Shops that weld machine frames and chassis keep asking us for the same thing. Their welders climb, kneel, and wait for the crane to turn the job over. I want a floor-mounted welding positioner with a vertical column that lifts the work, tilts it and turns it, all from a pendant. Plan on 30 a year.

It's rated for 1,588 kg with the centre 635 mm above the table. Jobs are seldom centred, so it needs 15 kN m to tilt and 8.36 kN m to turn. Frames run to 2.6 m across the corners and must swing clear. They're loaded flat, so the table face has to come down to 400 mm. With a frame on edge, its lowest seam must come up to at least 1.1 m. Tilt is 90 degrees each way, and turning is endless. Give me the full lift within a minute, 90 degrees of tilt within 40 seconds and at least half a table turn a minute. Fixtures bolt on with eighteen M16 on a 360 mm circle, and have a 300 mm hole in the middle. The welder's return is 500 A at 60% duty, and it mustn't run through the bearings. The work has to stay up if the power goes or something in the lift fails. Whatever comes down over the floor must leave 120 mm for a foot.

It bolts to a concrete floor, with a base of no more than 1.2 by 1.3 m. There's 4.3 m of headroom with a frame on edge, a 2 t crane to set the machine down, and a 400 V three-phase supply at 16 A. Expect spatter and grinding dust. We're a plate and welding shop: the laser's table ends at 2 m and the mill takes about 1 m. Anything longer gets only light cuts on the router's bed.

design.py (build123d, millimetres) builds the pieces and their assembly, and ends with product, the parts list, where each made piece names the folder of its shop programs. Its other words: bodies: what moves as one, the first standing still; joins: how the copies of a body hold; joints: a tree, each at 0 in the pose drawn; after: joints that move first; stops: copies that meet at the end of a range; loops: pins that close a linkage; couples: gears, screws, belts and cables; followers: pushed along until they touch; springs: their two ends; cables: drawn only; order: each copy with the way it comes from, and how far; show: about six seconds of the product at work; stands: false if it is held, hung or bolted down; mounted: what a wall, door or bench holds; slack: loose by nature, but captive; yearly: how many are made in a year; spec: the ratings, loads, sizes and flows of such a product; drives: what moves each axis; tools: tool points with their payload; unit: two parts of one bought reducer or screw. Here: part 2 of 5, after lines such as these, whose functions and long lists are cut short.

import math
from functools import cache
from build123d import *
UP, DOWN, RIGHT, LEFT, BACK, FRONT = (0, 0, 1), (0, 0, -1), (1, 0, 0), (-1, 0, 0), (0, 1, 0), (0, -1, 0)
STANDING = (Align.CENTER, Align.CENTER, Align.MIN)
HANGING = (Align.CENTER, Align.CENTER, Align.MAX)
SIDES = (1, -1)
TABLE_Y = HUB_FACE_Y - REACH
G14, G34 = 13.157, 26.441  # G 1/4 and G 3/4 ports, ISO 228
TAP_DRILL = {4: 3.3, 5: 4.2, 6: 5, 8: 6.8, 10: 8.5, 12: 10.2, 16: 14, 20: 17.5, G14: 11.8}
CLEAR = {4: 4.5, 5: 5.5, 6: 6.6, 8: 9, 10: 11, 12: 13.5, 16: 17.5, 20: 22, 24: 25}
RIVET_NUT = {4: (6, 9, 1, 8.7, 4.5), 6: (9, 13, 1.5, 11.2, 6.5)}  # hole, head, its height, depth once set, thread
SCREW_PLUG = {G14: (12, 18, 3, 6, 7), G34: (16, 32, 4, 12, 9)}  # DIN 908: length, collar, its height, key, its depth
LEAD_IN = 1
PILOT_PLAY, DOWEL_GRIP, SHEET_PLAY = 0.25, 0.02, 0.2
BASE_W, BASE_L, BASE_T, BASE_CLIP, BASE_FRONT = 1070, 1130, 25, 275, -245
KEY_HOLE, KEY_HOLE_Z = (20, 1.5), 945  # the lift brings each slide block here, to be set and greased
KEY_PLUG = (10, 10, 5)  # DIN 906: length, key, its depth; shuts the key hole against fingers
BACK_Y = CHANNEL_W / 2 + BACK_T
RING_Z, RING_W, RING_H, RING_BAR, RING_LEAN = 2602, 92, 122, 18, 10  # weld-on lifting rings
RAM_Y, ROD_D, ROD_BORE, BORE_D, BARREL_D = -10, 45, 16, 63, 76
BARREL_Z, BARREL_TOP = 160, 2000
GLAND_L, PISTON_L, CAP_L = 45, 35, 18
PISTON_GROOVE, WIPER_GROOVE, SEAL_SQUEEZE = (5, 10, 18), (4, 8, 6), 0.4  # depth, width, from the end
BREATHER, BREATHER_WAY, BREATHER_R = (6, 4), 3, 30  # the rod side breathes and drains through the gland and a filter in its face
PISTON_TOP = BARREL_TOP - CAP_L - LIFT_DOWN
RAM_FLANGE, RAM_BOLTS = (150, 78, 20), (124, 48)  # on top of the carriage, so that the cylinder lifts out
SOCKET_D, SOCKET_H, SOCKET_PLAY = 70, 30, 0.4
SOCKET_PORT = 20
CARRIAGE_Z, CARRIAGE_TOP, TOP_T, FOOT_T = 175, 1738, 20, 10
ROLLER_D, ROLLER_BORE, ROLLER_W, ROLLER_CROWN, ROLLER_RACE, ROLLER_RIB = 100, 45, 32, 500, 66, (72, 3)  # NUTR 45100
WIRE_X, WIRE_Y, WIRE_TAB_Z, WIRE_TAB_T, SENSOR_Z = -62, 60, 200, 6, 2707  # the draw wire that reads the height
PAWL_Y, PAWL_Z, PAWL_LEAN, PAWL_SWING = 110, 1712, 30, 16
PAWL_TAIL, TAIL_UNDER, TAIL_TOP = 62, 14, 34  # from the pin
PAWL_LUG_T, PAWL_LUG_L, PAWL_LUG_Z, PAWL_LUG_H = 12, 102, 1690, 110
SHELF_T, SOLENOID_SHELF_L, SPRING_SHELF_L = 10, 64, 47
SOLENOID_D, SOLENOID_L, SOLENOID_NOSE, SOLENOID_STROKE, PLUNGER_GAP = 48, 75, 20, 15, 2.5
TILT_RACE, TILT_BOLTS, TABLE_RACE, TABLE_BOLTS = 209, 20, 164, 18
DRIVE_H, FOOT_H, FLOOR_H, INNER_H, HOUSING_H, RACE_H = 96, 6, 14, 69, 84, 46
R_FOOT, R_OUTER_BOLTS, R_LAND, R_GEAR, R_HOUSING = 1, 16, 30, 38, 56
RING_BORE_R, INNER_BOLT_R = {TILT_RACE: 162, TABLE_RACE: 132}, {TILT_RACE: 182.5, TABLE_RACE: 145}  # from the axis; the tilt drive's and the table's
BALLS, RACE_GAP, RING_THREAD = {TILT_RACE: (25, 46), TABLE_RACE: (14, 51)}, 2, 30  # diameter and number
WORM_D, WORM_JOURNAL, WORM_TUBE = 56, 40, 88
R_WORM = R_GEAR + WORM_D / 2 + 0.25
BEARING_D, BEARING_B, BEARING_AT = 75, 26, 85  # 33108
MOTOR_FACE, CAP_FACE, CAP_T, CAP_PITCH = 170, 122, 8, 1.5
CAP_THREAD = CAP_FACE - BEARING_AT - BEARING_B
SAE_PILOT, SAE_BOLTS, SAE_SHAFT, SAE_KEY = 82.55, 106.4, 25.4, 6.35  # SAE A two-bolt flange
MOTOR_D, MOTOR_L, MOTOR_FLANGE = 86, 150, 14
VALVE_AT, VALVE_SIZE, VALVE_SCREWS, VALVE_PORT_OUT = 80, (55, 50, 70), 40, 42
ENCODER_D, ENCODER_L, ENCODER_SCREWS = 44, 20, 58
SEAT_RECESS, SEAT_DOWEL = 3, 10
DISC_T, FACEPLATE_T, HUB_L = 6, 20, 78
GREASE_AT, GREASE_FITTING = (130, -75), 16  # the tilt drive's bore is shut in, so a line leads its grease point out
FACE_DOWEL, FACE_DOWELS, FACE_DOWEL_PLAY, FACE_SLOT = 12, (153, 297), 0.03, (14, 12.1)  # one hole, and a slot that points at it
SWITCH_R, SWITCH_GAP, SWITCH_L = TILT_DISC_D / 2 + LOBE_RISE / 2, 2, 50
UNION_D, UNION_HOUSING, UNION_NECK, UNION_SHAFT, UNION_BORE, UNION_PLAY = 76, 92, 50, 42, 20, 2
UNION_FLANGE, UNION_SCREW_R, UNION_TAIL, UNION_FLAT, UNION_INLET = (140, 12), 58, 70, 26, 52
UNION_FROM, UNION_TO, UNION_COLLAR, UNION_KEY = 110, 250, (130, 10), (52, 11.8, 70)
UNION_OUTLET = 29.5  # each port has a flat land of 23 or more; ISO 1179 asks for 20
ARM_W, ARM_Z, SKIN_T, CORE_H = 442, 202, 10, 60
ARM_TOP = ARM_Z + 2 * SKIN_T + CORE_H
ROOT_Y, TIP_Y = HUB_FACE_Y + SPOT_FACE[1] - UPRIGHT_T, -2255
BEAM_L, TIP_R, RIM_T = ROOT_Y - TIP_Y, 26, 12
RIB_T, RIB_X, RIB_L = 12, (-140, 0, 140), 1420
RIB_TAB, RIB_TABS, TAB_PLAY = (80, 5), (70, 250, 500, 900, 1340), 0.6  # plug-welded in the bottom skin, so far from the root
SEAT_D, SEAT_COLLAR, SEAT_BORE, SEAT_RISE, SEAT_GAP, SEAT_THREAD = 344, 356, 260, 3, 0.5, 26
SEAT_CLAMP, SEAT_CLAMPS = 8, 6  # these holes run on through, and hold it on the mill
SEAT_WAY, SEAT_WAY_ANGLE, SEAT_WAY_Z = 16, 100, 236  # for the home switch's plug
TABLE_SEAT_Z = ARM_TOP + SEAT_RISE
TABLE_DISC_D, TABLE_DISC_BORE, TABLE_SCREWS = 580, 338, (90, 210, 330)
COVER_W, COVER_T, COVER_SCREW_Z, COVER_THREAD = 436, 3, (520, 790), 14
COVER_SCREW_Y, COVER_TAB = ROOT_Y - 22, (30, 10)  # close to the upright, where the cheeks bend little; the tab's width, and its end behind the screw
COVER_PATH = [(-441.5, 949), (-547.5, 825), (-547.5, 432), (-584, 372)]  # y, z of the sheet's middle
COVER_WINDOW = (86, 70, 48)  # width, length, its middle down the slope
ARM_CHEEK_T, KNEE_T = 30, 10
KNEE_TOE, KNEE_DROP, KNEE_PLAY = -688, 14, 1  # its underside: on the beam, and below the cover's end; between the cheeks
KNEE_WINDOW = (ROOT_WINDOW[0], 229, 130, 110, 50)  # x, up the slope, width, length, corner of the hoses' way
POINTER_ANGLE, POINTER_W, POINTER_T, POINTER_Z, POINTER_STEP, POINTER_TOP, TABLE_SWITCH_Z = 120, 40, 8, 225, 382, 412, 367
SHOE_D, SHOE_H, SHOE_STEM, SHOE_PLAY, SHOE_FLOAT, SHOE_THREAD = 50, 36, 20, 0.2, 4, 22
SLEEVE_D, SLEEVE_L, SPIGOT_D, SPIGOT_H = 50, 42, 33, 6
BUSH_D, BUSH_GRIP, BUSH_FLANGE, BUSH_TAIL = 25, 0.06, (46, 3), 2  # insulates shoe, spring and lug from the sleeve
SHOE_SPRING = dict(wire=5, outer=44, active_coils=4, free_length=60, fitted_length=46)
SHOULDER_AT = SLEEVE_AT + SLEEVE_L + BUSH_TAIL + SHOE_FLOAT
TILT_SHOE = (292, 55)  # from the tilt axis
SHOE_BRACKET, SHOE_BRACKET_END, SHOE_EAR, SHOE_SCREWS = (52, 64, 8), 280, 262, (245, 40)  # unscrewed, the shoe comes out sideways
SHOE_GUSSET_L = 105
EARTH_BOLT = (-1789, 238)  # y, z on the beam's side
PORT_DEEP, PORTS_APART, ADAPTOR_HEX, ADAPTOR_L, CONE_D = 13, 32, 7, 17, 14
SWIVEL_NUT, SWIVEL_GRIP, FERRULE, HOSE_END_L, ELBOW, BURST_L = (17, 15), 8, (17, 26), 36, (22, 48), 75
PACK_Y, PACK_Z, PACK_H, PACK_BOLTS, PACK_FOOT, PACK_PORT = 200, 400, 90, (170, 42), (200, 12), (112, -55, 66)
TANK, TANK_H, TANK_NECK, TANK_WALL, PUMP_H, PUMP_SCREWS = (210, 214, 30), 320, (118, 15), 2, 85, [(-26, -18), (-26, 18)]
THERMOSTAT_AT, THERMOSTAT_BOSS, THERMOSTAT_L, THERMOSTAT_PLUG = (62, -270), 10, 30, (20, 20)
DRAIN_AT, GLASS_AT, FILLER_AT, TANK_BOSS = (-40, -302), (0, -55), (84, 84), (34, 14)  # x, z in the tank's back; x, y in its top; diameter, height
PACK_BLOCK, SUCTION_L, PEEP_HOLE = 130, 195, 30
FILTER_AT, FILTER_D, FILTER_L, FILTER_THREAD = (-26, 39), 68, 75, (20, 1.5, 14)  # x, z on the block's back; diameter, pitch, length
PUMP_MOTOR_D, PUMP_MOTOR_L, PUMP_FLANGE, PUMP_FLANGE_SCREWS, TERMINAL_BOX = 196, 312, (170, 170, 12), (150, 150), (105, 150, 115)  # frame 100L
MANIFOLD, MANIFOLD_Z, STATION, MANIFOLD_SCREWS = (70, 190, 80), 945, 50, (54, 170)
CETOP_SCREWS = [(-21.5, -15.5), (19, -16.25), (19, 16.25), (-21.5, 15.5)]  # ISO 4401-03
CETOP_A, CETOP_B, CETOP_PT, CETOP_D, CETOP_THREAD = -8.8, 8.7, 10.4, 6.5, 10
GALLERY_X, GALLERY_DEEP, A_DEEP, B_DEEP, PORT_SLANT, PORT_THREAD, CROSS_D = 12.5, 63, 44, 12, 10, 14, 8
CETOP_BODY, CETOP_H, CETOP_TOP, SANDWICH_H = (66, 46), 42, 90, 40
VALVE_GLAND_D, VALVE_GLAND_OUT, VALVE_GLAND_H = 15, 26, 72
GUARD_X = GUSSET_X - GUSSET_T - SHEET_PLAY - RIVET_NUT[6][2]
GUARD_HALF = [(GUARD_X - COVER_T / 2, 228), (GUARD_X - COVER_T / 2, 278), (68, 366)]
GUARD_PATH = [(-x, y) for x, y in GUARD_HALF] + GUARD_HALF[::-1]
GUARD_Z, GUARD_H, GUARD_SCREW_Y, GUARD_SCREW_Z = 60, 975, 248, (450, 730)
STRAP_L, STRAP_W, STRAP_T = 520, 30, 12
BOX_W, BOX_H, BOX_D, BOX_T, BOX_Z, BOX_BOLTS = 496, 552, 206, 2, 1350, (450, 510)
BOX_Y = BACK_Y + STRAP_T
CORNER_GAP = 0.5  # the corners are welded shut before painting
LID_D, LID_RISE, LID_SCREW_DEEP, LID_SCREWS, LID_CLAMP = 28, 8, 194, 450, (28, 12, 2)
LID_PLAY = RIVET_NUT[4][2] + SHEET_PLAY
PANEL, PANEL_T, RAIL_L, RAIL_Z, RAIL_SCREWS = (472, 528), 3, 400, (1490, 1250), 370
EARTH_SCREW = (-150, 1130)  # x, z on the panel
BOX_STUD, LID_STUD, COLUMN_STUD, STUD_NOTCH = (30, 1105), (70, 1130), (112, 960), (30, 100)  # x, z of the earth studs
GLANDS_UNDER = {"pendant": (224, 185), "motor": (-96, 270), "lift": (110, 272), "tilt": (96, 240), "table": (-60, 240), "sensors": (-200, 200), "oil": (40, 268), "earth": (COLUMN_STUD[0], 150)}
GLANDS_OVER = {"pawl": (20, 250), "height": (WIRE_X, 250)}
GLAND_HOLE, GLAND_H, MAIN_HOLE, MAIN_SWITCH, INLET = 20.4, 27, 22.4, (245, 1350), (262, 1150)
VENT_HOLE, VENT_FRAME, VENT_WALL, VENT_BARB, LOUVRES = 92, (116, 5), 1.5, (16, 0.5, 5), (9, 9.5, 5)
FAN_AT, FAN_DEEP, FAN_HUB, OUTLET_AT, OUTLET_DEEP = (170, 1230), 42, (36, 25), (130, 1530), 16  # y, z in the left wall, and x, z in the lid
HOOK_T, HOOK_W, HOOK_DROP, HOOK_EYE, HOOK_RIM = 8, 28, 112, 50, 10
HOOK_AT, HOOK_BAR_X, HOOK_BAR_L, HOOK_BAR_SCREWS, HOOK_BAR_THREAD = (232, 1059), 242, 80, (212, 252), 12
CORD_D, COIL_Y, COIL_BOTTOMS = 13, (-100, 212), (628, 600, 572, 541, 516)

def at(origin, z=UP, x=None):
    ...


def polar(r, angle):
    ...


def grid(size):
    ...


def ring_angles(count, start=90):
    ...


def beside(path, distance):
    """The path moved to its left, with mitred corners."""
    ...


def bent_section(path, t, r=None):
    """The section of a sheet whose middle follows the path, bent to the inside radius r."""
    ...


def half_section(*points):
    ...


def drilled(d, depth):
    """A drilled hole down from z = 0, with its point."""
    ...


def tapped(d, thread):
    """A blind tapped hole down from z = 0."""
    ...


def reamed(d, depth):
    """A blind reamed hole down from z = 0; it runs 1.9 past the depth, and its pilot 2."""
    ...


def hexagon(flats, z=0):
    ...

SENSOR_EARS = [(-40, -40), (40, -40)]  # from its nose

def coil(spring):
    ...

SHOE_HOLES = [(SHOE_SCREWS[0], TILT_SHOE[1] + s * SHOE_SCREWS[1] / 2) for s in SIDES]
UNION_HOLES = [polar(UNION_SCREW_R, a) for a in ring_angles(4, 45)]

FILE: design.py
RIM_X = (ARM_W - RIM_T) / 2
RIM_PATH = [(x, y - TABLE_Y) for x, y in ((-RIM_X, ROOT_Y), (-RIM_X, TIP_Y + RIM_T / 2), (RIM_X, TIP_Y + RIM_T / 2), (RIM_X, ROOT_Y))]
EARTH_HOLE = (ARM_W / 2, EARTH_BOLT[0] - TABLE_Y, EARTH_BOLT[1] - ARM_Z - SKIN_T)


def make_beam_rim():
    with BuildPart() as rim:
        extrude(bent_section(RIM_PATH, RIM_T, TIP_R - RIM_T), CORE_H, dir=UP)
        with Locations(at(EARTH_HOLE, RIGHT)):
            Hole(12 / 2, RIM_T)
    return rim.part


def make_beam_rib():
    """Its root stands on the origin"""
    with BuildPart() as rib:
        with BuildSketch():
            Rectangle(RIB_L, CORE_H, align=(Align.MAX, Align.MIN))
            with Locations(*[(-tab, 0) for tab in RIB_TABS]):
                Rectangle(*RIB_TAB, align=(Align.CENTER, Align.MAX))
        extrude(amount=RIB_T)
    return rib.part


TABLE_INNER = [polar(INNER_BOLT_R[TABLE_RACE], a) for a in ring_angles(TABLE_BOLTS)]
TABLE_DOWEL, SEAT_DOWEL_DEEP = polar(INNER_BOLT_R[TABLE_RACE], 90 + 180 / TABLE_BOLTS), 14
SEAT_H, SEAT_PILOT = TABLE_SEAT_Z - ARM_Z, TABLE_RACE + R_FOOT + PILOT_PLAY / 2
SEAT_WAY_AT = at((*polar(SEAT_COLLAR / 2, SEAT_WAY_ANGLE), SEAT_WAY_Z - ARM_Z), (*polar(1, SEAT_WAY_ANGLE), 0))


def make_table_seat():
    """A ring through both skins, which lie on its collar, with the table drive's pilot"""
    top, neck, collar = SEAT_H + SEAT_RECESS, SEAT_D / 2, SEAT_COLLAR / 2
    section = half_section((SEAT_BORE / 2, 0), (neck, 0), (neck, SKIN_T), (collar, SKIN_T), (collar, SKIN_T + CORE_H), (neck, SKIN_T + CORE_H), (neck, top),
                           (SEAT_PILOT, top), (SEAT_PILOT, SEAT_H), (SEAT_BORE / 2, SEAT_H))
    with BuildPart() as seat:
        revolve(section, Axis.Z)
        chamfer(seat.edges().group_by(Axis.Z)[-1], LEAD_IN)
        with Locations(SEAT_WAY_AT):
            Cylinder(SEAT_WAY / 2, SEAT_COLLAR / 2, mode=Mode.SUBTRACT)
        with Locations((0, 0, SEAT_H)):
            with Locations(*TABLE_INNER):
                add(tapped(16, SEAT_THREAD), mode=Mode.SUBTRACT)
            with PolarLocations(INNER_BOLT_R[TABLE_RACE], SEAT_CLAMPS, 90):
                Hole(SEAT_CLAMP / 2)
            with Locations(TABLE_DOWEL):
                add(reamed(SEAT_DOWEL - DOWEL_GRIP, SEAT_DOWEL_DEEP), mode=Mode.SUBTRACT)
    return seat.part


def on_arm(y, z):
    return y - ROOT_Y, z - ARM_TOP


COVER_UNDER = beside(COVER_PATH, COVER_T / 2)
COVER_Y = COVER_UNDER[1][0]
KNEE_FOOT = Vector(KNEE_TOE, ARM_TOP)
KNEE_SLOPE = Vector(COVER_UNDER[-1]) - Vector(0, KNEE_DROP) - KNEE_FOOT
KNEE_SHOULDER, KNEE_L = int(KNEE_SLOPE.length), (ROOT_Y - KNEE_TOE) / KNEE_SLOPE.normalized().X
KNEE = at((0, KNEE_TOE, ARM_TOP), (0, -KNEE_SLOPE.Y, KNEE_SLOPE.X), RIGHT)
CHEEK_HOLES = [on_arm(COVER_SCREW_Y, z) for z in COVER_SCREW_Z]


def make_arm_cheek():
    (y0, z0), (y1, z1) = COVER_UNDER[:2]
    peak = (ROOT_Y, z0 + (ROOT_Y - y0) * (z1 - z0) / (y1 - y0))
    corners = [(ROOT_Y, ARM_TOP), peak, *COVER_UNDER[1:], tuple(KNEE_FOOT + KNEE_SLOPE)[:2], (KNEE_TOE, ARM_TOP)]
    with BuildPart() as cheek:
        with BuildSketch() as outline:
            Polygon(*[on_arm(*p) for p in corners], align=None)
            fillet([outline.vertices().sort_by_distance(on_arm(*p))[0] for p in COVER_UNDER[1:3]], 2 * COVER_T)
        extrude(amount=ARM_CHEEK_T)
        with Locations(*CHEEK_HOLES):
            Hole(TAP_DRILL[6] / 2)
        with Locations(*[(*p, z) for p in CHEEK_HOLES for z in (0, ARM_CHEEK_T - COVER_THREAD)]):  # tapped from both faces, so that the two cheeks are alike
            Cylinder(6 / 2, COVER_THREAD, align=STANDING, mode=Mode.SUBTRACT)
    return cheek.part


def make_knee_brace():
    """Lies on the cheeks up to the cover, and runs on between them to the upright, which closes the knee against twist"""
    with BuildPart() as brace:
        with BuildSketch():
            Rectangle(COVER_W, KNEE_SHOULDER, align=(Align.CENTER, Align.MIN))
            Rectangle(COVER_W - 2 * ARM_CHEEK_T - KNEE_PLAY, KNEE_L, align=(Align.CENTER, Align.MIN))
            with Locations(KNEE_WINDOW[:2]):
                RectangleRounded(*KNEE_WINDOW[2:], mode=Mode.SUBTRACT)
        extrude(amount=KNEE_T)
    return brace.part


def make_arm_cover():
    """x along the arm, y up, z across."""
    path = [on_arm(*p) for p in COVER_PATH]
    slope = (Vector(path[1]) - Vector(path[0])).normalized()
    with BuildPart() as cover:
        extrude(bent_section(path, COVER_T), COVER_W / 2 + SHEET_PLAY, both=True)
        with BuildSketch(Plane(Vector(path[0]) + slope * COVER_WINDOW[2], x_dir=UP, z_dir=slope.rotate(Axis.Z, 90))):
            RectangleRounded(*COVER_WINDOW[:2], 3)
        extrude(amount=COVER_T, both=True, mode=Mode.SUBTRACT)
    return cover.part


def make_cover_tab():
    """Welded to the cover's edge; its screw is at the origin, and x runs forward."""
    width, end = COVER_TAB
    with BuildPart() as tab:
        with Locations((-end, 0)):
            Box(COVER_SCREW_Y - COVER_Y + COVER_T + end, width, COVER_T, align=(Align.MIN, Align.CENTER, Align.MIN))
        Hole(CLEAR[6] / 2)
    return tab.part


def make_table_disc():
    with BuildPart() as disc:
        with BuildSketch():
            Circle(TABLE_DISC_D / 2)
            Circle(TABLE_DISC_BORE / 2, mode=Mode.SUBTRACT)
            with PolarLocations(TABLE_RACE + R_OUTER_BOLTS - 10, TABLE_BOLTS, 90):  # the fixture's bolts pass through these
                SlotCenterToCenter(20, CLEAR[16], mode=Mode.SUBTRACT)
        extrude(amount=DISC_T)
    return disc.part


def make_table_pointer():
    """Marks the table's zero and carries its home switch, which lies on the origin."""
    with BuildPart() as pointer:
        with BuildSketch() as outline:
            with Locations((0, POINTER_Z - TABLE_SWITCH_Z)):
                Rectangle(POINTER_W, POINTER_STEP - POINTER_Z, align=(Align.CENTER, Align.MIN))
                Rectangle(POINTER_W / 2, POINTER_TOP - POINTER_Z, align=Align.MIN)
            fillet(outline.vertices().group_by(Axis.Y)[-1], 5)
            Circle(12.5 / 2, mode=Mode.SUBTRACT)
        extrude(amount=POINTER_T)
    return pointer.part


# ---------------------------------------------------------------- weld return; z = 0 is the disc's face

def make_ground_shoe():
    stem, spigot = (SHOE_STEM - SHOE_PLAY) / 2, SHOE_H + SPIGOT_H
    section = half_section((0, 0), (SHOE_D / 2, 0), (SHOE_D / 2, SHOE_H), (SPIGOT_D / 2, SHOE_H), (SPIGOT_D / 2, spigot), (stem, spigot), (stem, SHOULDER_AT), (0, SHOULDER_AT))
    with BuildPart() as shoe:
        revolve(section, Axis.Z)
        rims = shoe.edges().filter_by(GeomType.CIRCLE).group_by(Axis.Z)
        chamfer(rims[0] + rims[-1], LEAD_IN)
        with Locations((0, 0, SHOULDER_AT)):
            add(tapped(12, SHOE_THREAD), mode=Mode.SUBTRACT)
    return shoe.part


def make_shoe_sleeve():
    with BuildPart() as sleeve:
        Cylinder(SLEEVE_D / 2, SLEEVE_L, align=STANDING)
        Hole(BUSH_D / 2)
        chamfer(sleeve.edges().group_by(Axis.Z)[0], LEAD_IN)
    return sleeve.part


def make_shoe_bush():
    """Its flange lies on the sleeve's face at z = 0, its spigot centres the spring, and its tail stops the cable lug"""
    bore, body, flange, spigot, seat, tail = SHOE_STEM / 2, (BUSH_D + BUSH_GRIP) / 2, BUSH_FLANGE[0] / 2, SPIGOT_D / 2, -BUSH_FLANGE[1], SLEEVE_L + BUSH_TAIL
    section = half_section((bore, seat - SPIGOT_H), (spigot, seat - SPIGOT_H), (spigot, seat), (flange, seat), (flange, 0), (body, 0), (body, tail), (bore, tail))
    with BuildPart() as bush:
        revolve(section, Axis.Z)
        rims = bush.edges().filter_by(GeomType.CIRCLE).group_by(Axis.Z)
        chamfer(rims[0] + rims[-1].sort_by(SortBy.RADIUS)[-1:], LEAD_IN / 2)
    return bush.part


def make_shoe_spring():
    return coil(SHOE_SPRING)


def make_shoe_bracket():
    """Carries the tilt shoe's sleeve on the back of the rotator plate's ear; the origin is on the tilt axis."""
    with BuildPart() as bracket:
        with BuildSketch():
            with Locations((SHOE_BRACKET_END, TILT_SHOE[1])):
                Rectangle(*SHOE_BRACKET[:2], align=(Align.MAX, Align.CENTER))
            with Locations(TILT_SHOE):
                Circle(SLEEVE_D / 2, mode=Mode.SUBTRACT)
        extrude(amount=SHOE_BRACKET[2])
        with Locations(*SHOE_HOLES):
            Hole(CLEAR[8] / 2)
    return bracket.part


def make_shoe_gusset():
    """Braces the table shoe's sleeve, which lies on the origin, against the beam's side."""
    r = SLEEVE_D / 2
    with BuildPart() as gusset:
        with BuildSketch():
            Polygon((-r, -SHOE_GUSSET_L), (4 - r, -SHOE_GUSSET_L), (r - 7, -r / 2), (-r, -r / 2), align=None)
            Circle(r, mode=Mode.SUBTRACT)
        extrude(amount=SKIN_T)
    return gusset.part


# ---------------------------------------------------------------- valves, guard and control box

STATIONS = (-STATION, 0, STATION)  # lift, tilt, table
FEED_AT = -STATION / 2


def manifold_drillings():
    """Mouth, outward direction, diameter, depth and whether it ends in a G 1/4 port. The valves' face is z = 0; A, B and T leave on +x, P on -x.

    ISO 4401-03, looking onto the face: A lies on the left (-x), T above (+y), B on the right and P below."""
    w, length, _ = MANIFOLD
    slant, holes = math.radians(PORT_SLANT), []
    for s in SIDES:
        holes += [((s * GALLERY_X, e * length / 2, -GALLERY_DEEP), (0, e, 0), TAP_DRILL[G14], length / 2 + 1, True) for e in SIDES]
        holes.append(((s * w / 2, FEED_AT, -GALLERY_DEEP), (s, 0, 0), CROSS_D, w / 2 - GALLERY_X, True))
    for y in STATIONS:
        for x, deep in ((CETOP_A, A_DEEP), (CETOP_B, B_DEEP)):
            holes.append(((w / 2, y, -deep), RIGHT, CROSS_D, w / 2 - x, True))
            holes.append(((x, y, 0), UP, CETOP_D, deep, False))
        holes += [((0, y + s * CETOP_PT, 0), (-s * math.sin(slant), 0, math.cos(slant)), CETOP_D, GALLERY_DEEP, False) for s in SIDES]
    return holes


def make_manifold():
    """Three valve stations on a pressure and a tank gallery"""
    with BuildPart() as block:
        Box(*MANIFOLD, align=HANGING)
        for mouth, way, d, depth, port in manifold_drillings():
            with Locations(at(Vector(mouth) + Vector(way), way)):
                add(drilled(d, depth + 1), mode=Mode.SUBTRACT)
            if port:
                with Locations(at(mouth, way)):
                    add(tapped(G14, PORT_THREAD), mode=Mode.SUBTRACT)
        with Locations(*[(x, y + station) for station in STATIONS for x, y in CETOP_SCREWS]):
            add(tapped(5, CETOP_THREAD), mode=Mode.SUBTRACT)
        with Locations(*grid(MANIFOLD_SCREWS)):
            Hole(CLEAR[8] / 2)
    return block.part


GUARD_NUTS = [(s * GUARD_X, GUARD_SCREW_Y, z - GUARD_Z) for s in SIDES for z in GUARD_SCREW_Z]


def make_pump_guard():
    """Closes the room between the rear gussets"""
    with BuildPart() as guard:
        extrude(bent_section(GUARD_PATH, COVER_T), GUARD_H, dir=UP)
        with Locations(*[at(p, (p[0], 0, 0)) for p in GUARD_NUTS]):
            Hole(RIVET_NUT[6][0] / 2, COVER_T)
        with Locations(at((GLASS_AT[0], GUARD_HALF[-1][1], PACK_Z + GLASS_AT[1] - GUARD_Z), BACK)):  # shows the oil's level
            Hole(PEEP_HOLE / 2, COVER_T)
    return guard.part


def tray(width, height, depth, t):
    """A folded tray on z = 0, open upward; its sides close over the ends of top and bottom."""
    bend, half = 2 * t, t / 2
    with BuildPart() as folded:
        for plane, span, length, closed in ((Plane.XZ, width, height, height / 2), (Plane.YZ, height, width, width / 2 - t - CORNER_GAP)):
            wall = span / 2 - half
            extrude(plane * bent_section([(-wall, depth), (-wall, half), (wall, half), (wall, depth)], t), length / 2 - bend, both=True)
            with BuildSketch(plane):
                with Locations((-wall, bend + t), (wall, bend + t)):
                    Rectangle(t, depth - bend - t, align=(Align.CENTER, Align.MIN))
            extrude(amount=closed, both=True)
    return folded.part


LID_HOLES = [(x, y, LID_SCREW_DEEP) for x, y in grid((BOX_W, LID_SCREWS))]


def make_box_body():
    """x to the left, y up, z away from the column."""
    with BuildPart() as body:
        add(tray(BOX_W, BOX_H, BOX_D, BOX_T))
        with Locations(*grid(BOX_BOLTS)):
            Hole(CLEAR[8] / 2, BOX_T)
        for s, glands in ((-1, GLANDS_UNDER), (1, GLANDS_OVER)):
            with Locations(*[at((-x, s * BOX_H / 2, y - BOX_Y), (0, s, 0)) for x, y in glands.values()]):
                Hole(GLAND_HOLE / 2, BOX_T)
        with Locations(*[at((BOX_W / 2, z - BOX_Z, y - BOX_Y), RIGHT) for y, z in (MAIN_SWITCH, INLET)]):
            Hole(MAIN_HOLE / 2, BOX_T)
        with Locations((BOX_W / 2, FAN_AT[1] - BOX_Z, FAN_AT[0] - BOX_Y)):
            Box(2 * BOX_T, VENT_HOLE, VENT_HOLE, mode=Mode.SUBTRACT)
        with Locations(*[at(p, (p[0], 0, 0)) for p in LID_HOLES]):
            Hole(RIVET_NUT[4][0] / 2, BOX_T)
    return body.part


LID_W, LID_H = (size + 2 * (LID_PLAY + BOX_T) for size in (BOX_W, BOX_H))


def make_box_lid():
    with BuildPart() as lid:
        add(tray(LID_W, LID_H, LID_D, BOX_T))
        with Locations(*[at((x, y, BOX_D + LID_RISE - LID_SCREW_DEEP), (x, 0, 0)) for x, y in grid((LID_W, LID_SCREWS))]):
            Hole(CLEAR[4] / 2, BOX_T)
        with Locations((OUTLET_AT[0], OUTLET_AT[1] - BOX_Z)):
            Box(VENT_HOLE, VENT_HOLE, 2 * BOX_T, mode=Mode.SUBTRACT)
    return lid.part


RAIL_HOLES = [(s * RAIL_SCREWS / 2, z - BOX_Z) for z in RAIL_Z for s in SIDES]


def make_box_panel():
    with BuildPart() as panel:
        with BuildSketch():
            RectangleRounded(*PANEL, 8)
            with Locations((-BOX_STUD[0], -PANEL[1] / 2)):  # bares the box's earth stud
                RectangleRounded(STUD_NOTCH[0], 2 * STUD_NOTCH[1], 8, mode=Mode.SUBTRACT)
        extrude(amount=PANEL_T)
        with Locations(*grid(BOX_BOLTS)):
            Hole(CLEAR[8] / 2)
        with Locations(*RAIL_HOLES, (-EARTH_SCREW[0], EARTH_SCREW[1] - BOX_Z)):
            Hole(CLEAR[5] / 2)
    return panel.part


HOOK_BAR_TOP = BOX_Z - (BOX_BOLTS[1] + STRAP_W) / 2


def make_hook_bar():
    """Screwed under the box's lower strap; the origin is on the hook's bolt."""
    top = HOOK_BAR_TOP - HOOK_AT[1]
    with BuildPart() as bar:
        with Locations((HOOK_BAR_X - HOOK_AT[0], top)):
            Box(HOOK_BAR_L, STRAP_W, STRAP_T, align=(Align.CENTER, Align.MAX, Align.MIN))
        Hole(CLEAR[8] / 2)
        with Locations(*[at((x - HOOK_AT[0], top, STRAP_T / 2), BACK) for x in HOOK_BAR_SCREWS]):
            Hole(CLEAR[6] / 2)
    return bar.part


def make_cord_hook():
    """Its bolt is at the origin."""
    with BuildPart() as hook:
        with BuildSketch():
            with Locations((0, -(HOOK_DROP - HOOK_EYE / 2) / 2)):
                SlotCenterToCenter(HOOK_DROP - HOOK_EYE / 2, HOOK_W, rotation=90)
            with Locations((0, -HOOK_DROP)):
                Circle(HOOK_EYE / 2 + HOOK_RIM)
                Circle(HOOK_EYE / 2, mode=Mode.SUBTRACT)
                Rectangle(HOOK_EYE, CORD_D + 2, align=Align.MIN, mode=Mode.SUBTRACT)  # the turns go in here
        extrude(amount=HOOK_T)
        Hole(8 / 2)
    return hook.part


# ---------------------------------------------------------------- bought: slewing drives; the worm lies on +y

def drive_holes(race, bolts):
    return [polar(INNER_BOLT_R[race], a) for a in ring_angles(bolts)]


def sae_flange():
    with BuildSketch() as flange:
        Circle(WORM_TUBE / 2 + 1)
        with GridLocations(SAE_BOLTS, 0, 2, 1):
            Circle(14)
        make_hull()
    return flange.sketch


def drive_housing(race, bolts, hand):
    """hand: the side, along x, that the motor is on."""
    worm = Plane((0, race + R_WORM, RACE_H), x_dir=BACK, z_dir=(hand, 0, 0))
    outer, seat = race + R_HOUSING, BEARING_AT + BEARING_B
    with BuildPart() as housing:
        revolve(half_section((0, 0), (race + R_FOOT - LEAD_IN, 0), (race + R_FOOT, LEAD_IN), (race + R_FOOT, FOOT_H), (outer - 3, FOOT_H),
                             (outer, FOOT_H + 3), (outer, HOUSING_H - 3), (outer - 3, HOUSING_H), (0, HOUSING_H)), Axis.Z)
        with BuildSketch(worm.offset(-CAP_FACE)):
            Circle(WORM_TUBE / 2)
        extrude(amount=CAP_FACE + MOTOR_FACE)
        extrude(worm.offset(MOTOR_FACE) * sae_flange(), 20, dir=-worm.z_dir)
        revolve(half_section((0, 0), (RING_BORE_R[race], 0), (RING_BORE_R[race], FLOOR_H), (outer - 7, FLOOR_H), (outer - 7, HOUSING_H - 6),
                             (race + R_LAND + 1, HOUSING_H - 6), (race + R_LAND + 1, DRIVE_H), (0, DRIVE_H)), Axis.Z, mode=Mode.SUBTRACT)
        bore = half_section((0, -CAP_FACE), (BEARING_D / 2, -CAP_FACE), (BEARING_D / 2, seat), (WORM_D / 2, seat), (WORM_D / 2, MOTOR_FACE - 7),
                            (SAE_PILOT / 2 + 0.03, MOTOR_FACE - 7), (SAE_PILOT / 2 + 0.03, MOTOR_FACE), (0, MOTOR_FACE))
        revolve(worm * bore, Axis(worm.origin, worm.z_dir), mode=Mode.SUBTRACT)
        with Locations(*[worm * Pos(s * SAE_BOLTS / 2, 0, MOTOR_FACE) for s in SIDES]):
            Cylinder(12 / 2, 20, align=HANGING, mode=Mode.SUBTRACT)
        with Locations(*drive_holes(race, bolts)):
            Hole(CLEAR[16] / 2)
        with Locations(polar(INNER_BOLT_R[race], 90 + 180 / bolts)):
            Hole(SEAT_DOWEL / 2 + 0.05)
    return housing.part


def nipple_place(race, bolts):
    angle = 90 - 180 / bolts
    return at((*polar(RING_BORE_R[race], angle), RACE_H), (*polar(-1, angle), 0))


def drive_inner_ring(race, bolts):
    with BuildPart() as ring:
        with Locations((0, 0, FLOOR_H)):
            Cylinder(race - RACE_GAP, INNER_H - FLOOR_H, align=STANDING)
        Hole(RING_BORE_R[race])
        with Locations((0, 0, RACE_H)):
            Torus(race, BALLS[race][0] / 2 + 0.03, mode=Mode.SUBTRACT)
        with Locations(*drive_holes(race, bolts)):
            Hole(CLEAR[16] / 2)
        with Locations(nipple_place(race, bolts)):  # grease way to the balls
            Cylinder(10 / 2, 16, mode=Mode.SUBTRACT)
            Cylinder(2, race - RING_BORE_R[race], align=HANGING, mode=Mode.SUBTRACT)
    return ring.part


def drive_gear_ring(race, bolts, dowels=(), lip=0):
    """The turning ring; its worm teeth are drawn as their pitch cylinder."""
    inner, land, low = race + RACE_GAP, race + R_LAND, FLOOR_H + 6
    with BuildPart() as ring:
        revolve(half_section((inner, low), (land, low), (race + R_GEAR, low + 6), (race + R_GEAR, INNER_H - 3), (land, INNER_H + 3),
                             (land, DRIVE_H), (inner, DRIVE_H)), Axis.Z)
        if lip:  # centres the disc
            with BuildSketch(Plane.XY.offset(DRIVE_H)):
                Circle(lip)
                Circle(inner, mode=Mode.SUBTRACT)
            extrude(amount=3)
            with Locations(at((*polar(inner, POINTER_ANGLE), TABLE_SWITCH_Z - TABLE_SEAT_Z), (*polar(-1, POINTER_ANGLE), 0))):
                Cylinder(6, 10, mode=Mode.SUBTRACT)  # the mark that the home switch reads
        with Locations((0, 0, RACE_H)):
            Torus(race, BALLS[race][0] / 2 + 0.03, mode=Mode.SUBTRACT)
        with Locations((0, 0, DRIVE_H)):
            with PolarLocations(race + R_OUTER_BOLTS, bolts, 90):
                Hole(16 / 2, RING_THREAD)
            for place in dowels:
                with Locations(place):
                    Hole((FACE_DOWEL - DOWEL_GRIP) / 2, 16)
    return ring.part


def drive_balls(race):
    with BuildPart() as balls:
        with Locations((0, 0, RACE_H)):
            Cylinder(race + 1, 4)  # cage
            Cylinder(race - 1, 4, mode=Mode.SUBTRACT)
            with PolarLocations(race, BALLS[race][1]):
                Sphere(BALLS[race][0] / 2, rotation=(0, 90, 0))
    return balls.part


def lip_seal(root, lip, z):
    """Sits on the turning ring at the radius root, and wipes the face z at the radius lip."""
    step = math.copysign(1.5, root - lip)
    with BuildPart() as seal:
        revolve(half_section((root, z + 2), (root, z + 6), (root - 2 * step, z + 6), (lip, z + 1), (lip, z), (lip + step, z)), Axis.Z)
    return seal.part


def make_worm():
    """z runs toward the motor; the thread is drawn as its pitch cylinder."""
    journal, shoulder, end = WORM_JOURNAL / 2, WORM_JOURNAL / 2 + 4, MOTOR_FACE - 10
    with BuildPart() as worm:
        revolve(half_section((0, -CAP_FACE - 5), (6, -CAP_FACE - 5), (6, -BEARING_AT - BEARING_B), (journal, -BEARING_AT - BEARING_B), (journal, -BEARING_AT),
                             (shoulder, -BEARING_AT), (shoulder, -55), (WORM_D / 2, -50), (WORM_D / 2, 50), (shoulder, 55), (shoulder, BEARING_AT),
                             (journal, BEARING_AT), (journal, end), (0, end)), Axis.Z)
        with BuildSketch(Plane.XY.offset(end)):
            Circle(SAE_SHAFT / 2 + 0.02)
            Rectangle(SAE_SHAFT / 2 + 3.2, SAE_KEY + 0.04, align=(Align.MIN, Align.CENTER))
        extrude(amount=-38, mode=Mode.SUBTRACT)
    return worm.part


def make_bearing_cup():
    with BuildPart() as cup:
        revolve(half_section((35.5, 5.5), (BEARING_D / 2, 5.5), (BEARING_D / 2, BEARING_B), (30.5, BEARING_B)), Axis.Z)
    return cup.part


def make_bearing_cone():
    """The inner ring with its rollers."""
    with BuildPart() as cone:
        revolve(half_section((WORM_JOURNAL / 2, 0), (30, 0), (30, 4.5), (28, 4.5), (23.2, BEARING_B), (WORM_JOURNAL / 2, BEARING_B)), Axis.Z)
        with Locations(*[Rot(0, 0, a) * Pos(29.3, 0, 14.3) * Rot(0, -13.7, 0) for a in ring_angles(20)]):
            Cylinder(3.92, 17)
    return cone.part


def make_worm_cap():
    """Screws in against the bearing's cup; z = 0 is the housing's end, +z outward."""
    rim = BEARING_D / 2 + 2
    with BuildPart() as cap:
        revolve(half_section((7, 0), (31, 0), (31, -CAP_THREAD), (BEARING_D / 2, -CAP_THREAD), (BEARING_D / 2, 0), (rim, 0), (rim, CAP_T - 1), (rim - 1, CAP_T), (7, CAP_T)), Axis.Z)
        with Locations(*[(0, s * ENCODER_SCREWS / 2, CAP_T) for s in SIDES]):
            Hole(4 / 2, CAP_T - 1)
    return cap.part


def make_grease_nipple():
    with BuildPart() as nipple:  # DIN 71412 A M10 x 1
        revolve(half_section((0, -5.5), (5, -5.5), (5, 0), (3, 0), (3, 3), (2.45, 4.4), (2.45, 5.8), (3.25, 6.8), (3.25, 7.9), (1.6, 10.5), (0, 10.5)), Axis.Z)
        extrude(hexagon(11), 3)
    return nipple.part


def make_grease_fitting():
    with BuildPart() as fitting:  # M10 x 1, for a 6 mm line
        Cylinder(5, 8, align=HANGING)
        Cylinder(5, GREASE_FITTING, align=STANDING)
        extrude(hexagon(12), 5)
        extrude(hexagon(12, GREASE_FITTING), -8)
        Hole(2)
    return fitting.part

def make_orbital_motor():
    """z = 0 is the flange's face; the valve's pad faces +x."""
    with BuildPart() as motor:
        extrude(sae_flange(), MOTOR_FLANGE, dir=UP)
        Cylinder(SAE_PILOT / 2, 6, align=HANGING)
        Cylinder(MOTOR_D / 2 - 3, MOTOR_L - 4, align=STANDING)
        with Locations((0, 0, MOTOR_L - 34)):  # gerotor set and end cover
            Cylinder(MOTOR_D / 2, 30, align=STANDING)
        with Locations((0, 0, MOTOR_L - 4)):
            with PolarLocations(31, 7):
                Cylinder(6, 4, align=STANDING)
        with Locations((0, 0, VALVE_AT)):
            Box(MOTOR_D / 2, *VALVE_SIZE[1:], align=(Align.MIN, Align.CENTER, Align.CENTER))
        with Locations((0, 0, -6)):
            Cylinder(SAE_SHAFT / 2 + 0.05, 26, align=STANDING, mode=Mode.SUBTRACT)
        with Locations((0, 0, 20)):
            Cylinder(20.05, 80, align=STANDING, mode=Mode.SUBTRACT)
        with GridLocations(SAE_BOLTS, 0, 2, 1):
            Hole(CLEAR[12] / 2)
        with Locations(*[at((MOTOR_D / 2, 0, VALVE_AT + s * VALVE_SCREWS / 2), RIGHT) for s in SIDES]):
            Hole(8 / 2, 18)
    return motor.part


def make_motor_shaft():
    with BuildPart() as shaft:
        revolve(half_section((0, -45), (SAE_SHAFT / 2 - 1, -45), (SAE_SHAFT / 2, -44), (SAE_SHAFT / 2, 20.05), (20, 20.05), (20, 99.95), (0, 99.95)), Axis.Z)
        with Locations((0, 0, -27)):
            Box(SAE_SHAFT / 2 + 3, SAE_KEY, 30, align=(Align.MIN, Align.CENTER, Align.CENTER))
    return shaft.part


VALVE_PORTS = [at((VALVE_PORT_OUT, s * PORTS_APART / 2, -VALVE_SIZE[2] / 2), DOWN) for s in SIDES]


def make_counterbalance_valve():
    """Sits on the motor's pad at x = 0; its two ports face -z."""
    thick, _, length = VALVE_SIZE
    with BuildPart() as valve:
        Box(*VALVE_SIZE, align=(Align.MIN, Align.CENTER, Align.CENTER))
        chamfer(valve.edges().filter_by(Axis.Z), 2)
        extrude([Pos(20, s * 13) * hexagon(17, length / 2).face() for s in SIDES], 10)  # cartridges
        with Locations(*VALVE_PORTS):
            Hole(G14 / 2, PORT_DEEP)
        with Locations(*[at((thick, 0, s * VALVE_SCREWS / 2), RIGHT) for s in SIDES]):
            CounterBoreHole(CLEAR[8] / 2, 7, 9)
    return valve.part


UNION_INLETS = [at((-UNION_FLAT, s * PORTS_APART / 2, -UNION_INLET), LEFT, UP) for s in SIDES]
UNION_OUTLETS = [at((s * PORTS_APART / 2, -UNION_OUTLET, UNION_TO), UP, FRONT) for s in SIDES]


def make_union_shaft():
    """The rotary union's standing part; the table's leads run through its bore."""
    r, neck, shaft, bore, (collar, wide) = UNION_D / 2, UNION_NECK / 2, UNION_SHAFT / 2, UNION_BORE / 2, UNION_COLLAR
    flange, t = UNION_FLANGE[0] / 2, UNION_FLANGE[1]
    with BuildPart() as stator:
        revolve(half_section((bore, -UNION_TAIL), (r, -UNION_TAIL), (r, 0), (flange, 0), (flange, t), (neck, t), (neck, UNION_FROM - 1), (shaft, UNION_FROM - 1), (shaft, collar),
                             (neck, collar), (neck, collar + wide), (shaft, collar + wide), (shaft, UNION_TO - 2), (bore, UNION_TO - 2)), Axis.Z)
        rims = stator.edges().filter_by(GeomType.CIRCLE).group_by(Axis.Z)
        fillet(rims[0] + rims[-1].sort_by(SortBy.RADIUS)[:1], 2)
        with Locations((-UNION_FLAT, 0, -UNION_INLET)):
            Box(r, UNION_D, 2 * (UNION_TAIL - UNION_INLET), align=(Align.MAX, Align.CENTER, Align.CENTER), mode=Mode.SUBTRACT)
        with Locations(*UNION_INLETS):
            Hole(G14 / 2, PORT_DEEP)
        with Locations(*UNION_HOLES):
            Hole(CLEAR[8] / 2)
    return stator.part


def make_union_housing():
    """Turns with the arm, on the shaft's collar."""
    r, room, bore, low, high = UNION_HOUSING / 2, UNION_NECK / 2 + 0.05, UNION_SHAFT / 2 + 0.03, UNION_COLLAR[0] - 0.05, sum(UNION_COLLAR) + 0.05
    with BuildPart() as rotor:
        revolve(half_section((bore, UNION_FROM), (r, UNION_FROM), (r, UNION_TO), (bore, UNION_TO), (bore, high), (room, high), (room, low), (bore, low)), Axis.Z)
        with Locations((UNION_KEY[0], 0, UNION_COLLAR[0])):
            Box(UNION_KEY[1], *UNION_KEY[1:], align=(Align.MAX, Align.CENTER, Align.MIN))
        with Locations(*UNION_OUTLETS):
            Hole(G14 / 2, PORT_DEEP)
    return rotor.part


def make_encoder():
    """Reads a magnet in the worm's end; its plug faces +x."""
    with BuildPart() as encoder:
        with BuildSketch():
            SlotCenterToCenter(ENCODER_SCREWS, 12, rotation=90)
        extrude(amount=4)
        Cylinder(ENCODER_D / 2, ENCODER_L, align=STANDING)
        chamfer(encoder.edges().group_by(Axis.Z)[-1], 1.5)
        with Locations(at((0, 0, ENCODER_L / 2), RIGHT)):
            Cylinder(6, ENCODER_D / 2 + 12, align=STANDING)
        with GridLocations(0, ENCODER_SCREWS, 1, 2):
            Hole(CLEAR[4] / 2)
    return encoder.part


def make_proximity_switch():
    """M12 x 1; it looks up from z = 0."""
    with BuildPart() as switch:
        Cylinder(12 / 2, SWITCH_L, align=HANGING)
        chamfer(switch.edges().filter_by(GeomType.CIRCLE), 0.5)
    return switch.part


def thin_nut(d, flats, height):
    with BuildPart() as ring:
        extrude(hexagon(flats), height)
        Hole(d / 2)
    return ring.part


# ---------------------------------------------------------------- bought: lift and power unit

def make_cylinder_barrel():
    """Single-acting; the origin is on the gland's face."""
    length = BARREL_TOP - BARREL_Z
    with BuildPart() as barrel:
        Cylinder(BARREL_D / 2, length, align=STANDING)
        chamfer(barrel.edges().filter_by(GeomType.CIRCLE), 2)
        with BuildSketch(Plane.XY.offset(CARRIAGE_TOP - BARREL_Z)):  # the carriage hangs on this flange
            RectangleRounded(*RAM_FLANGE[:2], 12)
            with Locations(*grid(RAM_BOLTS)):
                Circle(CLEAR[12] / 2, mode=Mode.SUBTRACT)
        extrude(amount=RAM_FLANGE[2])
        extrude(hexagon(10, length), 4)  # bleed screw
        rod, (deep, wide, z) = ROD_D / 2 + 0.05, WIPER_GROOVE
        revolve(half_section((0, 0), (rod, 0), (rod, z), (rod + deep, z), (rod + deep, z + wide), (rod, z + wide), (rod, GLAND_L), (BORE_D / 2, GLAND_L),
                             (BORE_D / 2, length - CAP_L), (0, length - CAP_L)), Axis.Z, mode=Mode.SUBTRACT)
        with Locations(at((0, BREATHER_R, 0), DOWN)):
            CounterBoreHole(BREATHER_WAY / 2, BREATHER[0] / 2, BREATHER[1], GLAND_L)
    return barrel.part


def make_cylinder_breather():
    """Porous bronze, pressed in flush."""
    with BuildPart() as breather:
        Cylinder((BREATHER[0] + DOWEL_GRIP) / 2, BREATHER[1], align=STANDING)
    return breather.part


def make_cylinder_rod():
    """Hollow: the oil comes in at its foot and leaves through the piston."""
    top, piston, (deep, wide, below) = PISTON_TOP - BASE_T, BORE_D / 2 - 0.05, PISTON_GROOVE
    z = top - below
    with BuildPart() as rod:
        revolve(half_section((0, 0), (ROD_D / 2 - 1, 0), (ROD_D / 2, 1), (ROD_D / 2, top - PISTON_L), (piston, top - PISTON_L), (piston, z), (piston - deep, z),
                             (piston - deep, z + wide), (piston, z + wide), (piston, top), (ROD_BORE / 2, top), (ROD_BORE / 2, 6), (0, 6)), Axis.Z)
        with Locations(at((0, ROD_D / 2 - 2, SOCKET_H / 2), BACK)):
            Cylinder(SOCKET_PORT / 2, 4, align=STANDING, mode=Mode.SUBTRACT)
            Cylinder(G14 / 2, ROD_D / 2 - 2, align=HANGING, mode=Mode.SUBTRACT)
    return rod.part


def groove_seal(inner, outer, width):
    """Drawn at its free size for a groove between these radii."""
    inner, outer, middle = inner - SEAL_SQUEEZE, outer + SEAL_SQUEEZE, (inner + outer) / 2
    with BuildPart() as seal:
        revolve(half_section((middle - 0.5, 0), (middle + 0.5, 0), (outer, 0.4 * width), (outer, 0.6 * width), (middle + 0.5, width), (middle - 0.5, width),
                             (inner, 0.6 * width), (inner, 0.4 * width)), Axis.Z)
    return seal.part


def make_guide_roller():
    """The roller's outer ring, crowned so that its edges stay clear when the channel twists; z = 0 is its inner ring's face."""
    tyre, race, room, side = ROLLER_D / 2, ROLLER_RACE / 2, ROLLER_RIB[0] / 2 + 0.3, ROLLER_RIB[1] + 0.05
    with BuildPart() as roller:
        with BuildSketch(Plane.XZ) as section:
            Polygon((room, 1), (ROLLER_D, 1), (ROLLER_D, ROLLER_W - 1), (room, ROLLER_W - 1), (room, ROLLER_W - side), (race, ROLLER_W - side), (race, side), (room, side), align=None)
            with Locations((tyre - ROLLER_CROWN, ROLLER_W / 2)):
                Circle(ROLLER_CROWN, mode=Mode.INTERSECT)
            fillet([section.vertices().sort_by_distance((tyre, z))[0] for z in (1, ROLLER_W - 1)], LEAD_IN)
        revolve(axis=Axis.Z)
    return roller.part


def make_roller_ring():
    """The inner ring with its ribs; its two rows of rollers are drawn as their envelope."""
    bore, race, rib, side = ROLLER_BORE / 2, ROLLER_RACE / 2 - 0.03, ROLLER_RIB[0] / 2, ROLLER_RIB[1]
    with BuildPart() as ring:
        revolve(half_section((bore, 0), (rib, 0), (rib, side), (race, side), (race, ROLLER_W - side), (rib, ROLLER_W - side), (rib, ROLLER_W), (bore, ROLLER_W)), Axis.Z)
    return ring.part


def make_burst_valve():
    """A G 1/4 stud down from z = 0, and a port in its far end."""
    with BuildPart() as valve:
        Cylinder(G14 / 2, 12, align=HANGING)
        Cylinder(9, BURST_L, align=STANDING)
        extrude(hexagon(19, 16), BURST_L - 16)
        Hole(3)
        with Locations((0, 0, BURST_L)):
            Hole(G14 / 2, PORT_DEEP)
    return valve.part


def make_port_adaptor():
    """A G 1/4 stud down from z = 0, a hexagon, and the M14 x 1.5 cone."""
    with BuildPart() as adaptor:
        Cylinder(G14 / 2, 12, align=HANGING)
        Cylinder(CONE_D / 2, ADAPTOR_L, align=STANDING)
        extrude(hexagon(19), ADAPTOR_HEX)
        Hole(3)
    return adaptor.part


def swivel_nut():
    """z = 0 is the adaptor's tip; the nut turns on the nipple, and is drawn as one with it"""
    with BuildPart() as ring:
        extrude(hexagon(SWIVEL_NUT[0], -SWIVEL_GRIP), SWIVEL_NUT[1])
        Cylinder(CONE_D / 2, SWIVEL_GRIP, align=HANGING, mode=Mode.SUBTRACT)
    return ring.part


def make_hose_end():
    with BuildPart() as end:
        add(swivel_nut())
        Cylinder(4.5, HOSE_END_L, align=STANDING)
        with Locations((0, 0, HOSE_END_L)):
            Cylinder(FERRULE[0] / 2, FERRULE[1], align=HANGING)
        Hole(3)
    return end.part


def make_hose_elbow():
    """The hose leaves along +x."""
    rise, reach = ELBOW
    with BuildPart() as end:
        add(swivel_nut())
        with Locations(at((reach, 0, rise), RIGHT)):
            Cylinder(FERRULE[0] / 2, FERRULE[1], align=HANGING)
        with BuildLine(Plane.XZ) as bend:
            FilletPolyline((0, 0), (0, rise), (reach, rise), radius=12)
        for r, mode in ((4.5, Mode.ADD), (3, Mode.SUBTRACT)):
            with BuildSketch():
                Circle(r)
            sweep(path=bend.line, mode=mode)
    return end.part


def screw_plug(d):
    length, collar, height, key, depth = SCREW_PLUG[d]
    with BuildPart() as plug:
        Cylinder(d / 2, length, align=HANGING)
        Cylinder(collar / 2, height, align=STANDING)
        extrude(hexagon(key, height), -depth, mode=Mode.SUBTRACT)
    return plug.part


def make_key_plug():
    """Its thread's taper of 1:16 seats it flush with the web, at z = 0."""
    length, key, depth = KEY_PLUG
    with BuildPart() as plug:
        Cylinder(KEY_HOLE[0] / 2, length, align=HANGING)
        chamfer(plug.edges().filter_by(GeomType.CIRCLE), 0.9)
        extrude(hexagon(key), -depth, mode=Mode.SUBTRACT)
    return plug.part


CETOP_PORTS = [(CETOP_A, 0), (CETOP_B, 0), (0, CETOP_PT), (0, -CETOP_PT)]  # A, B, T, P


def make_lift_relief():
    """An ISO 4401-03 sandwich plate on z = 0; its cartridge, under a sealed cap, lets A off to T."""
    cartridge = at((-CETOP_BODY[0] / 2, 0, SANDWICH_H / 2), LEFT)
    with BuildPart() as valve:
        Box(*CETOP_BODY, SANDWICH_H, align=STANDING)
        extrude(cartridge * hexagon(24).face(), 25)
        with Locations(cartridge):
            Cylinder(10, 60, align=STANDING)
        with Locations(*CETOP_SCREWS):
            Hole(CLEAR[5] / 2)
        with Locations(*CETOP_PORTS):
            Hole(CETOP_D / 2)
    return valve.part


def make_directional_valve():
    """ISO 4401-03, two coils and a central terminal box; z = 0 is the manifold's face."""
    with BuildPart() as valve:
        Box(*CETOP_BODY, CETOP_H, align=STANDING)
        with Locations(at((0, 0, 24), RIGHT)):
            Cylinder(10, 215)
            with Locations((0, 0, 64), (0, 0, -64)):
                Cylinder(22, 56)
        with Locations((0, 0, CETOP_H)):
            Box(28, CETOP_BODY[1], CETOP_TOP - CETOP_H, align=STANDING)
        with Locations(at((0, 0, VALVE_GLAND_H), RIGHT)):  # a cable gland on each side; the spare one is plugged
            Cylinder(VALVE_GLAND_D / 2, 2 * VALVE_GLAND_OUT)
        with Locations(*CETOP_SCREWS):
            Hole(CLEAR[5] / 2)
        with Locations(*CETOP_PORTS):
            Hole(CETOP_D / 2, 12)
    return valve.part


TANK_SCREWS = [at((*polar(TANK_NECK[0] / 2, a), -TANK_NECK[1] / 2), (*polar(1, a), 0)) for a in ring_angles(4)]
PUMP_PORTS = [Pos(s * PACK_PORT[0], *PACK_PORT[1:]) for s in SIDES]
THERMOSTAT_PORT = at((THERMOSTAT_AT[0], TANK[1] / 2 + THERMOSTAT_BOSS, THERMOSTAT_AT[1]), BACK, UP)
DRAIN_PORT, GLASS_PORT = (at((x, TANK[1] / 2 + TANK_BOSS[1], z), BACK) for x, z in (DRAIN_AT, GLASS_AT))
FILLER_PORT = Pos(*FILLER_AT, TANK_BOSS[1] - TANK_NECK[1])
TANK_PORTS = [DRAIN_PORT, GLASS_PORT, FILLER_PORT]
FILTER_SEAT = at((FILTER_AT[0], PACK_BLOCK / 2, FILTER_AT[1]), BACK)


def make_pump_block():
    """The power pack's centre block, with its foot, its P and T ports and the return filter's spigot; the origin is on the tank's neck."""
    with BuildPart() as block:
        Box(PACK_BLOCK, PACK_BLOCK, PACK_H, align=STANDING)
        Cylinder(TANK_NECK[0] / 2, TANK_NECK[1], align=HANGING)
        with Locations((0, 0, PACK_H)):
            Box(*PUMP_FLANGE, align=HANGING)
        with Locations((0, BACK_Y - PACK_Y, PACK_H / 2)):
            Box(*PACK_FOOT, PACK_H - 10, align=(Align.CENTER, Align.MIN, Align.CENTER))
            Box(100, PACK_Y - BACK_Y, 50, align=(Align.CENTER, Align.MIN, Align.CENTER))
        with Locations((0, PACK_PORT[1], PACK_H / 2)):
            Box(2 * PACK_PORT[0], 20, 18)
        with Locations(*PUMP_PORTS):
            Cylinder(12, 32, align=HANGING)
            Hole(G14 / 2, PORT_DEEP)
        extrude([at((40, PACK_BLOCK / 2, z), BACK) * hexagon(24).face() for z in (20, 56)], 30)  # relief and check valve
        with Locations(FILTER_SEAT):
            Cylinder(FILTER_THREAD[0] / 2, FILTER_THREAD[2], align=STANDING)
            Hole(6, FILTER_THREAD[2])
        with Locations(*[at((x, BACK_Y - PACK_Y, PACK_H / 2 + z), BACK) for x, z in grid(PACK_BOLTS)]):
            Hole(CLEAR[10] / 2, PACK_FOOT[1])
        with Locations(*[(*p, PACK_H) for p in grid(PUMP_FLANGE_SCREWS)]):
            Hole(8 / 2, PUMP_FLANGE[2])
        with Locations(*[at((*p, -TANK_NECK[1]), DOWN) for p in PUMP_SCREWS]):
            Hole(8 / 2, 18)
        with Locations(*TANK_SCREWS):
            Hole(6 / 2, 12)
        Hole(16)
    return block.part


def make_gear_pump():
    with BuildPart() as pump:
        Box(84, 70, PUMP_H, align=HANGING)
        fillet(pump.edges().filter_by(Axis.Z), 20)
        Cylinder(14, TANK_NECK[1] + PACK_H - 60, align=STANDING)  # coupling
        with Locations((20, 0, -PUMP_H)):
            Cylinder(10, SUCTION_L, align=HANGING)  # suction pipe
        with Locations(*PUMP_SCREWS):
            Hole(CLEAR[8] / 2)
    return pump.part


def make_oil_tank():
    (width, length, corner), neck, t = TANK, TANK_NECK[0] / 2, TANK_WALL
    with BuildPart() as tank:
        with BuildSketch(Plane.XY.offset(-TANK_H)):
            RectangleRounded(*TANK)
        extrude(amount=TANK_H - TANK_NECK[1])
        Cylinder(neck + t, TANK_NECK[1], align=HANGING)
        with Locations(*TANK_PORTS):
            Cylinder(TANK_BOSS[0] / 2, TANK_BOSS[1] + t, align=HANGING)
        with BuildSketch(Plane.XY.offset(t - TANK_H)):
            RectangleRounded(width - 2 * t, length - 2 * t, corner - t)
        extrude(amount=TANK_H - TANK_NECK[1] - 2 * t, mode=Mode.SUBTRACT)
        Hole(neck, TANK_NECK[1] + t)
        with Locations(*TANK_SCREWS):
            Hole(CLEAR[6] / 2, 2 * t)
        with Locations(THERMOSTAT_PORT):
            Cylinder(12, THERMOSTAT_BOSS + t, align=HANGING)
            Hole(G14 / 2, THERMOSTAT_BOSS + t)
        with Locations(*TANK_PORTS):
            Hole(G34 / 2, TANK_BOSS[1] + t)
    return tank.part


def make_oil_filter():
    """A spin-on can; it seals on z = 0."""
    with BuildPart() as can:
        Cylinder(FILTER_D / 2, FILTER_L, align=STANDING)
        fillet(can.edges().group_by(Axis.Z)[-1], 8)
        Hole(FILTER_THREAD[0] / 2, FILTER_THREAD[2] + 4)
    return can.part


def make_sight_glass():
    """Its stud points down from z = 0."""
    with BuildPart() as glass:
        Cylinder(G34 / 2, SCREW_PLUG[G34][0], align=HANGING)
        extrude(hexagon(32), 8)
        with Locations((0, 0, 8)):
            Hole(10, 2)  # window
    return glass.part


def make_filler_cap():
    """With a breather; its stud points down from z = 0."""
    with BuildPart() as cap:
        Cylinder(TANK_BOSS[0] / 2 + 2, 22, align=STANDING)
        fillet(cap.edges().group_by(Axis.Z)[-1], 4)
        Cylinder(G34 / 2, SCREW_PLUG[G34][0], align=HANGING)
    return cap.part


def make_oil_thermostat():
    """Its stud and probe point down from z = 0, and its plug along +x."""
    with BuildPart() as switch:
        Cylinder(G14 / 2, 12, align=HANGING)
        Cylinder(5, 35, align=HANGING)
        Cylinder(10, THERMOSTAT_L, align=STANDING)
        extrude(hexagon(22), 8)
        with Locations(at((0, 0, THERMOSTAT_PLUG[1]), RIGHT)):
            Cylinder(6, THERMOSTAT_PLUG[0], align=STANDING)
    return switch.part


def make_pump_motor():
    """Stands on its flange; the terminal box faces +y."""
    r, fins = PUMP_MOTOR_D / 2, PUMP_MOTOR_L - 80
    with BuildPart() as motor:
        Box(*PUMP_FLANGE, align=STANDING)
        Cylinder(r - 18, fins, align=STANDING)
        with BuildSketch(Plane.XY.offset(50)):
            Circle(r - 12)
            with PolarLocations(r - 9.5, 24):
                Rectangle(18, 4)
        extrude(amount=fins - 50)
        with Locations((0, r - 20, TERMINAL_BOX[2])):
            Box(TERMINAL_BOX[0], TERMINAL_BOX[1] - r + 20, TERMINAL_BOX[0], align=(Align.CENTER, Align.MIN, Align.CENTER))
        Cylinder(14, 60, align=HANGING)  # shaft
        with Locations(*grid(PUMP_FLANGE_SCREWS)):
            Hole(CLEAR[8] / 2)
        with Locations((0, 0, fins)):
            Cylinder(14, 51, align=STANDING)
            with Locations((0, 0, 35)), PolarLocations(40, 7):
                Box(66, 3, 32)  # fan
        cowl = half_section((r - 3, -85), (r, -85), (r, -10), (r - 10, 0), (0, 0), (0, -2), (r - 11, -2), (r - 3, -10))
        revolve(Pos(0, 0, PUMP_MOTOR_L) * cowl, Axis.Z)
        with Locations((0, 0, PUMP_MOTOR_L)), PolarLocations(50, 16):
            Box(50, 6, 6, mode=Mode.SUBTRACT)  # grille
    return motor.part


def make_solenoid():
    """Its threaded nose points down from z = 0."""
    with BuildPart() as solenoid:
        Cylinder(SOLENOID_D / 2, SOLENOID_L, align=STANDING)
        chamfer(solenoid.edges().group_by(Axis.Z)[-1], 2)
        Cylinder(SOLENOID_NOSE / 2, SHELF_T, align=HANGING)
        revolve(half_section((0, -SHELF_T), (4.05, -SHELF_T), (4.05, 15), (10.05, 15), (10.05, 55 + SOLENOID_STROKE), (0, 55 + SOLENOID_STROKE)), Axis.Z, mode=Mode.SUBTRACT)
    return solenoid.part


SOLENOID_Z = PAWL_LUG_Z + PAWL_LUG_H + SHELF_T


def make_solenoid_plunger():
    tip = PAWL_Z + TAIL_TOP + PLUNGER_GAP - SOLENOID_Z
    with BuildPart() as plunger:
        revolve(half_section((0, tip), (1, tip), (4, tip + 2), (4, 15 + SOLENOID_STROKE), (10, 15 + SOLENOID_STROKE), (10, 55 + SOLENOID_STROKE), (0, 55 + SOLENOID_STROKE)), Axis.Z)
    return plunger.part


def make_height_sensor():
    """Draw-wire encoder on z = 0; its nose, on the origin, turns the wire down inside the column."""
    with BuildPart() as sensor:
        with Locations((0, -30)):
            Box(62, 96, 58, align=STANDING)
        fillet(sensor.edges().filter_by(Axis.Z), 8)
        with Locations((0, SENSOR_EARS[0][1])):
            Box(96, 20, 4, align=STANDING)
        Cylinder(11, BACK_Y - WIRE_Y + 6, align=HANGING)
        with Locations(*SENSOR_EARS):
            Hole(CLEAR[6] / 2)
    return sensor.part


def make_lifting_ring():
    """A D-ring; its straight bar lies along x."""
    side = RING_W / 2
    with BuildPart() as ring:
        with BuildLine(Plane.XY):
            FilletPolyline((0, RING_H), (-side, RING_H), (-side, 0), (side, 0), (side, RING_H), radius=[0, side - 2, 14, 14, side - 2], close=True)
        with BuildSketch(Plane.YZ):
            Circle(RING_BAR / 2)
        sweep()
    return ring.part


def make_ring_clip():
    with BuildPart() as clip:
        with BuildSketch(Plane.YZ) as section:
            Trapezoid(64, RING_BAR + 10, 65, align=(Align.CENTER, Align.MIN))
            fillet(section.vertices().group_by(Axis.Y)[-1], 12)
            with Locations((0, RING_BAR / 2 + 1)):
                Circle(RING_BAR / 2 + 0.05, mode=Mode.SUBTRACT)
        extrude(amount=RING_W / 2 - 16, both=True)
    return clip.part


def make_eye_bolt():
    with BuildPart() as bolt:  # DIN 580 M10
        revolve(half_section((0, -17), (5, -17), (5, 0), (12.5, 0), (12.5, 4), (4, 8), (0, 8)), Axis.Z)
        with Locations(at((0, 0, 23), FRONT)):
            Torus(17.5, 5)
    return bolt.part
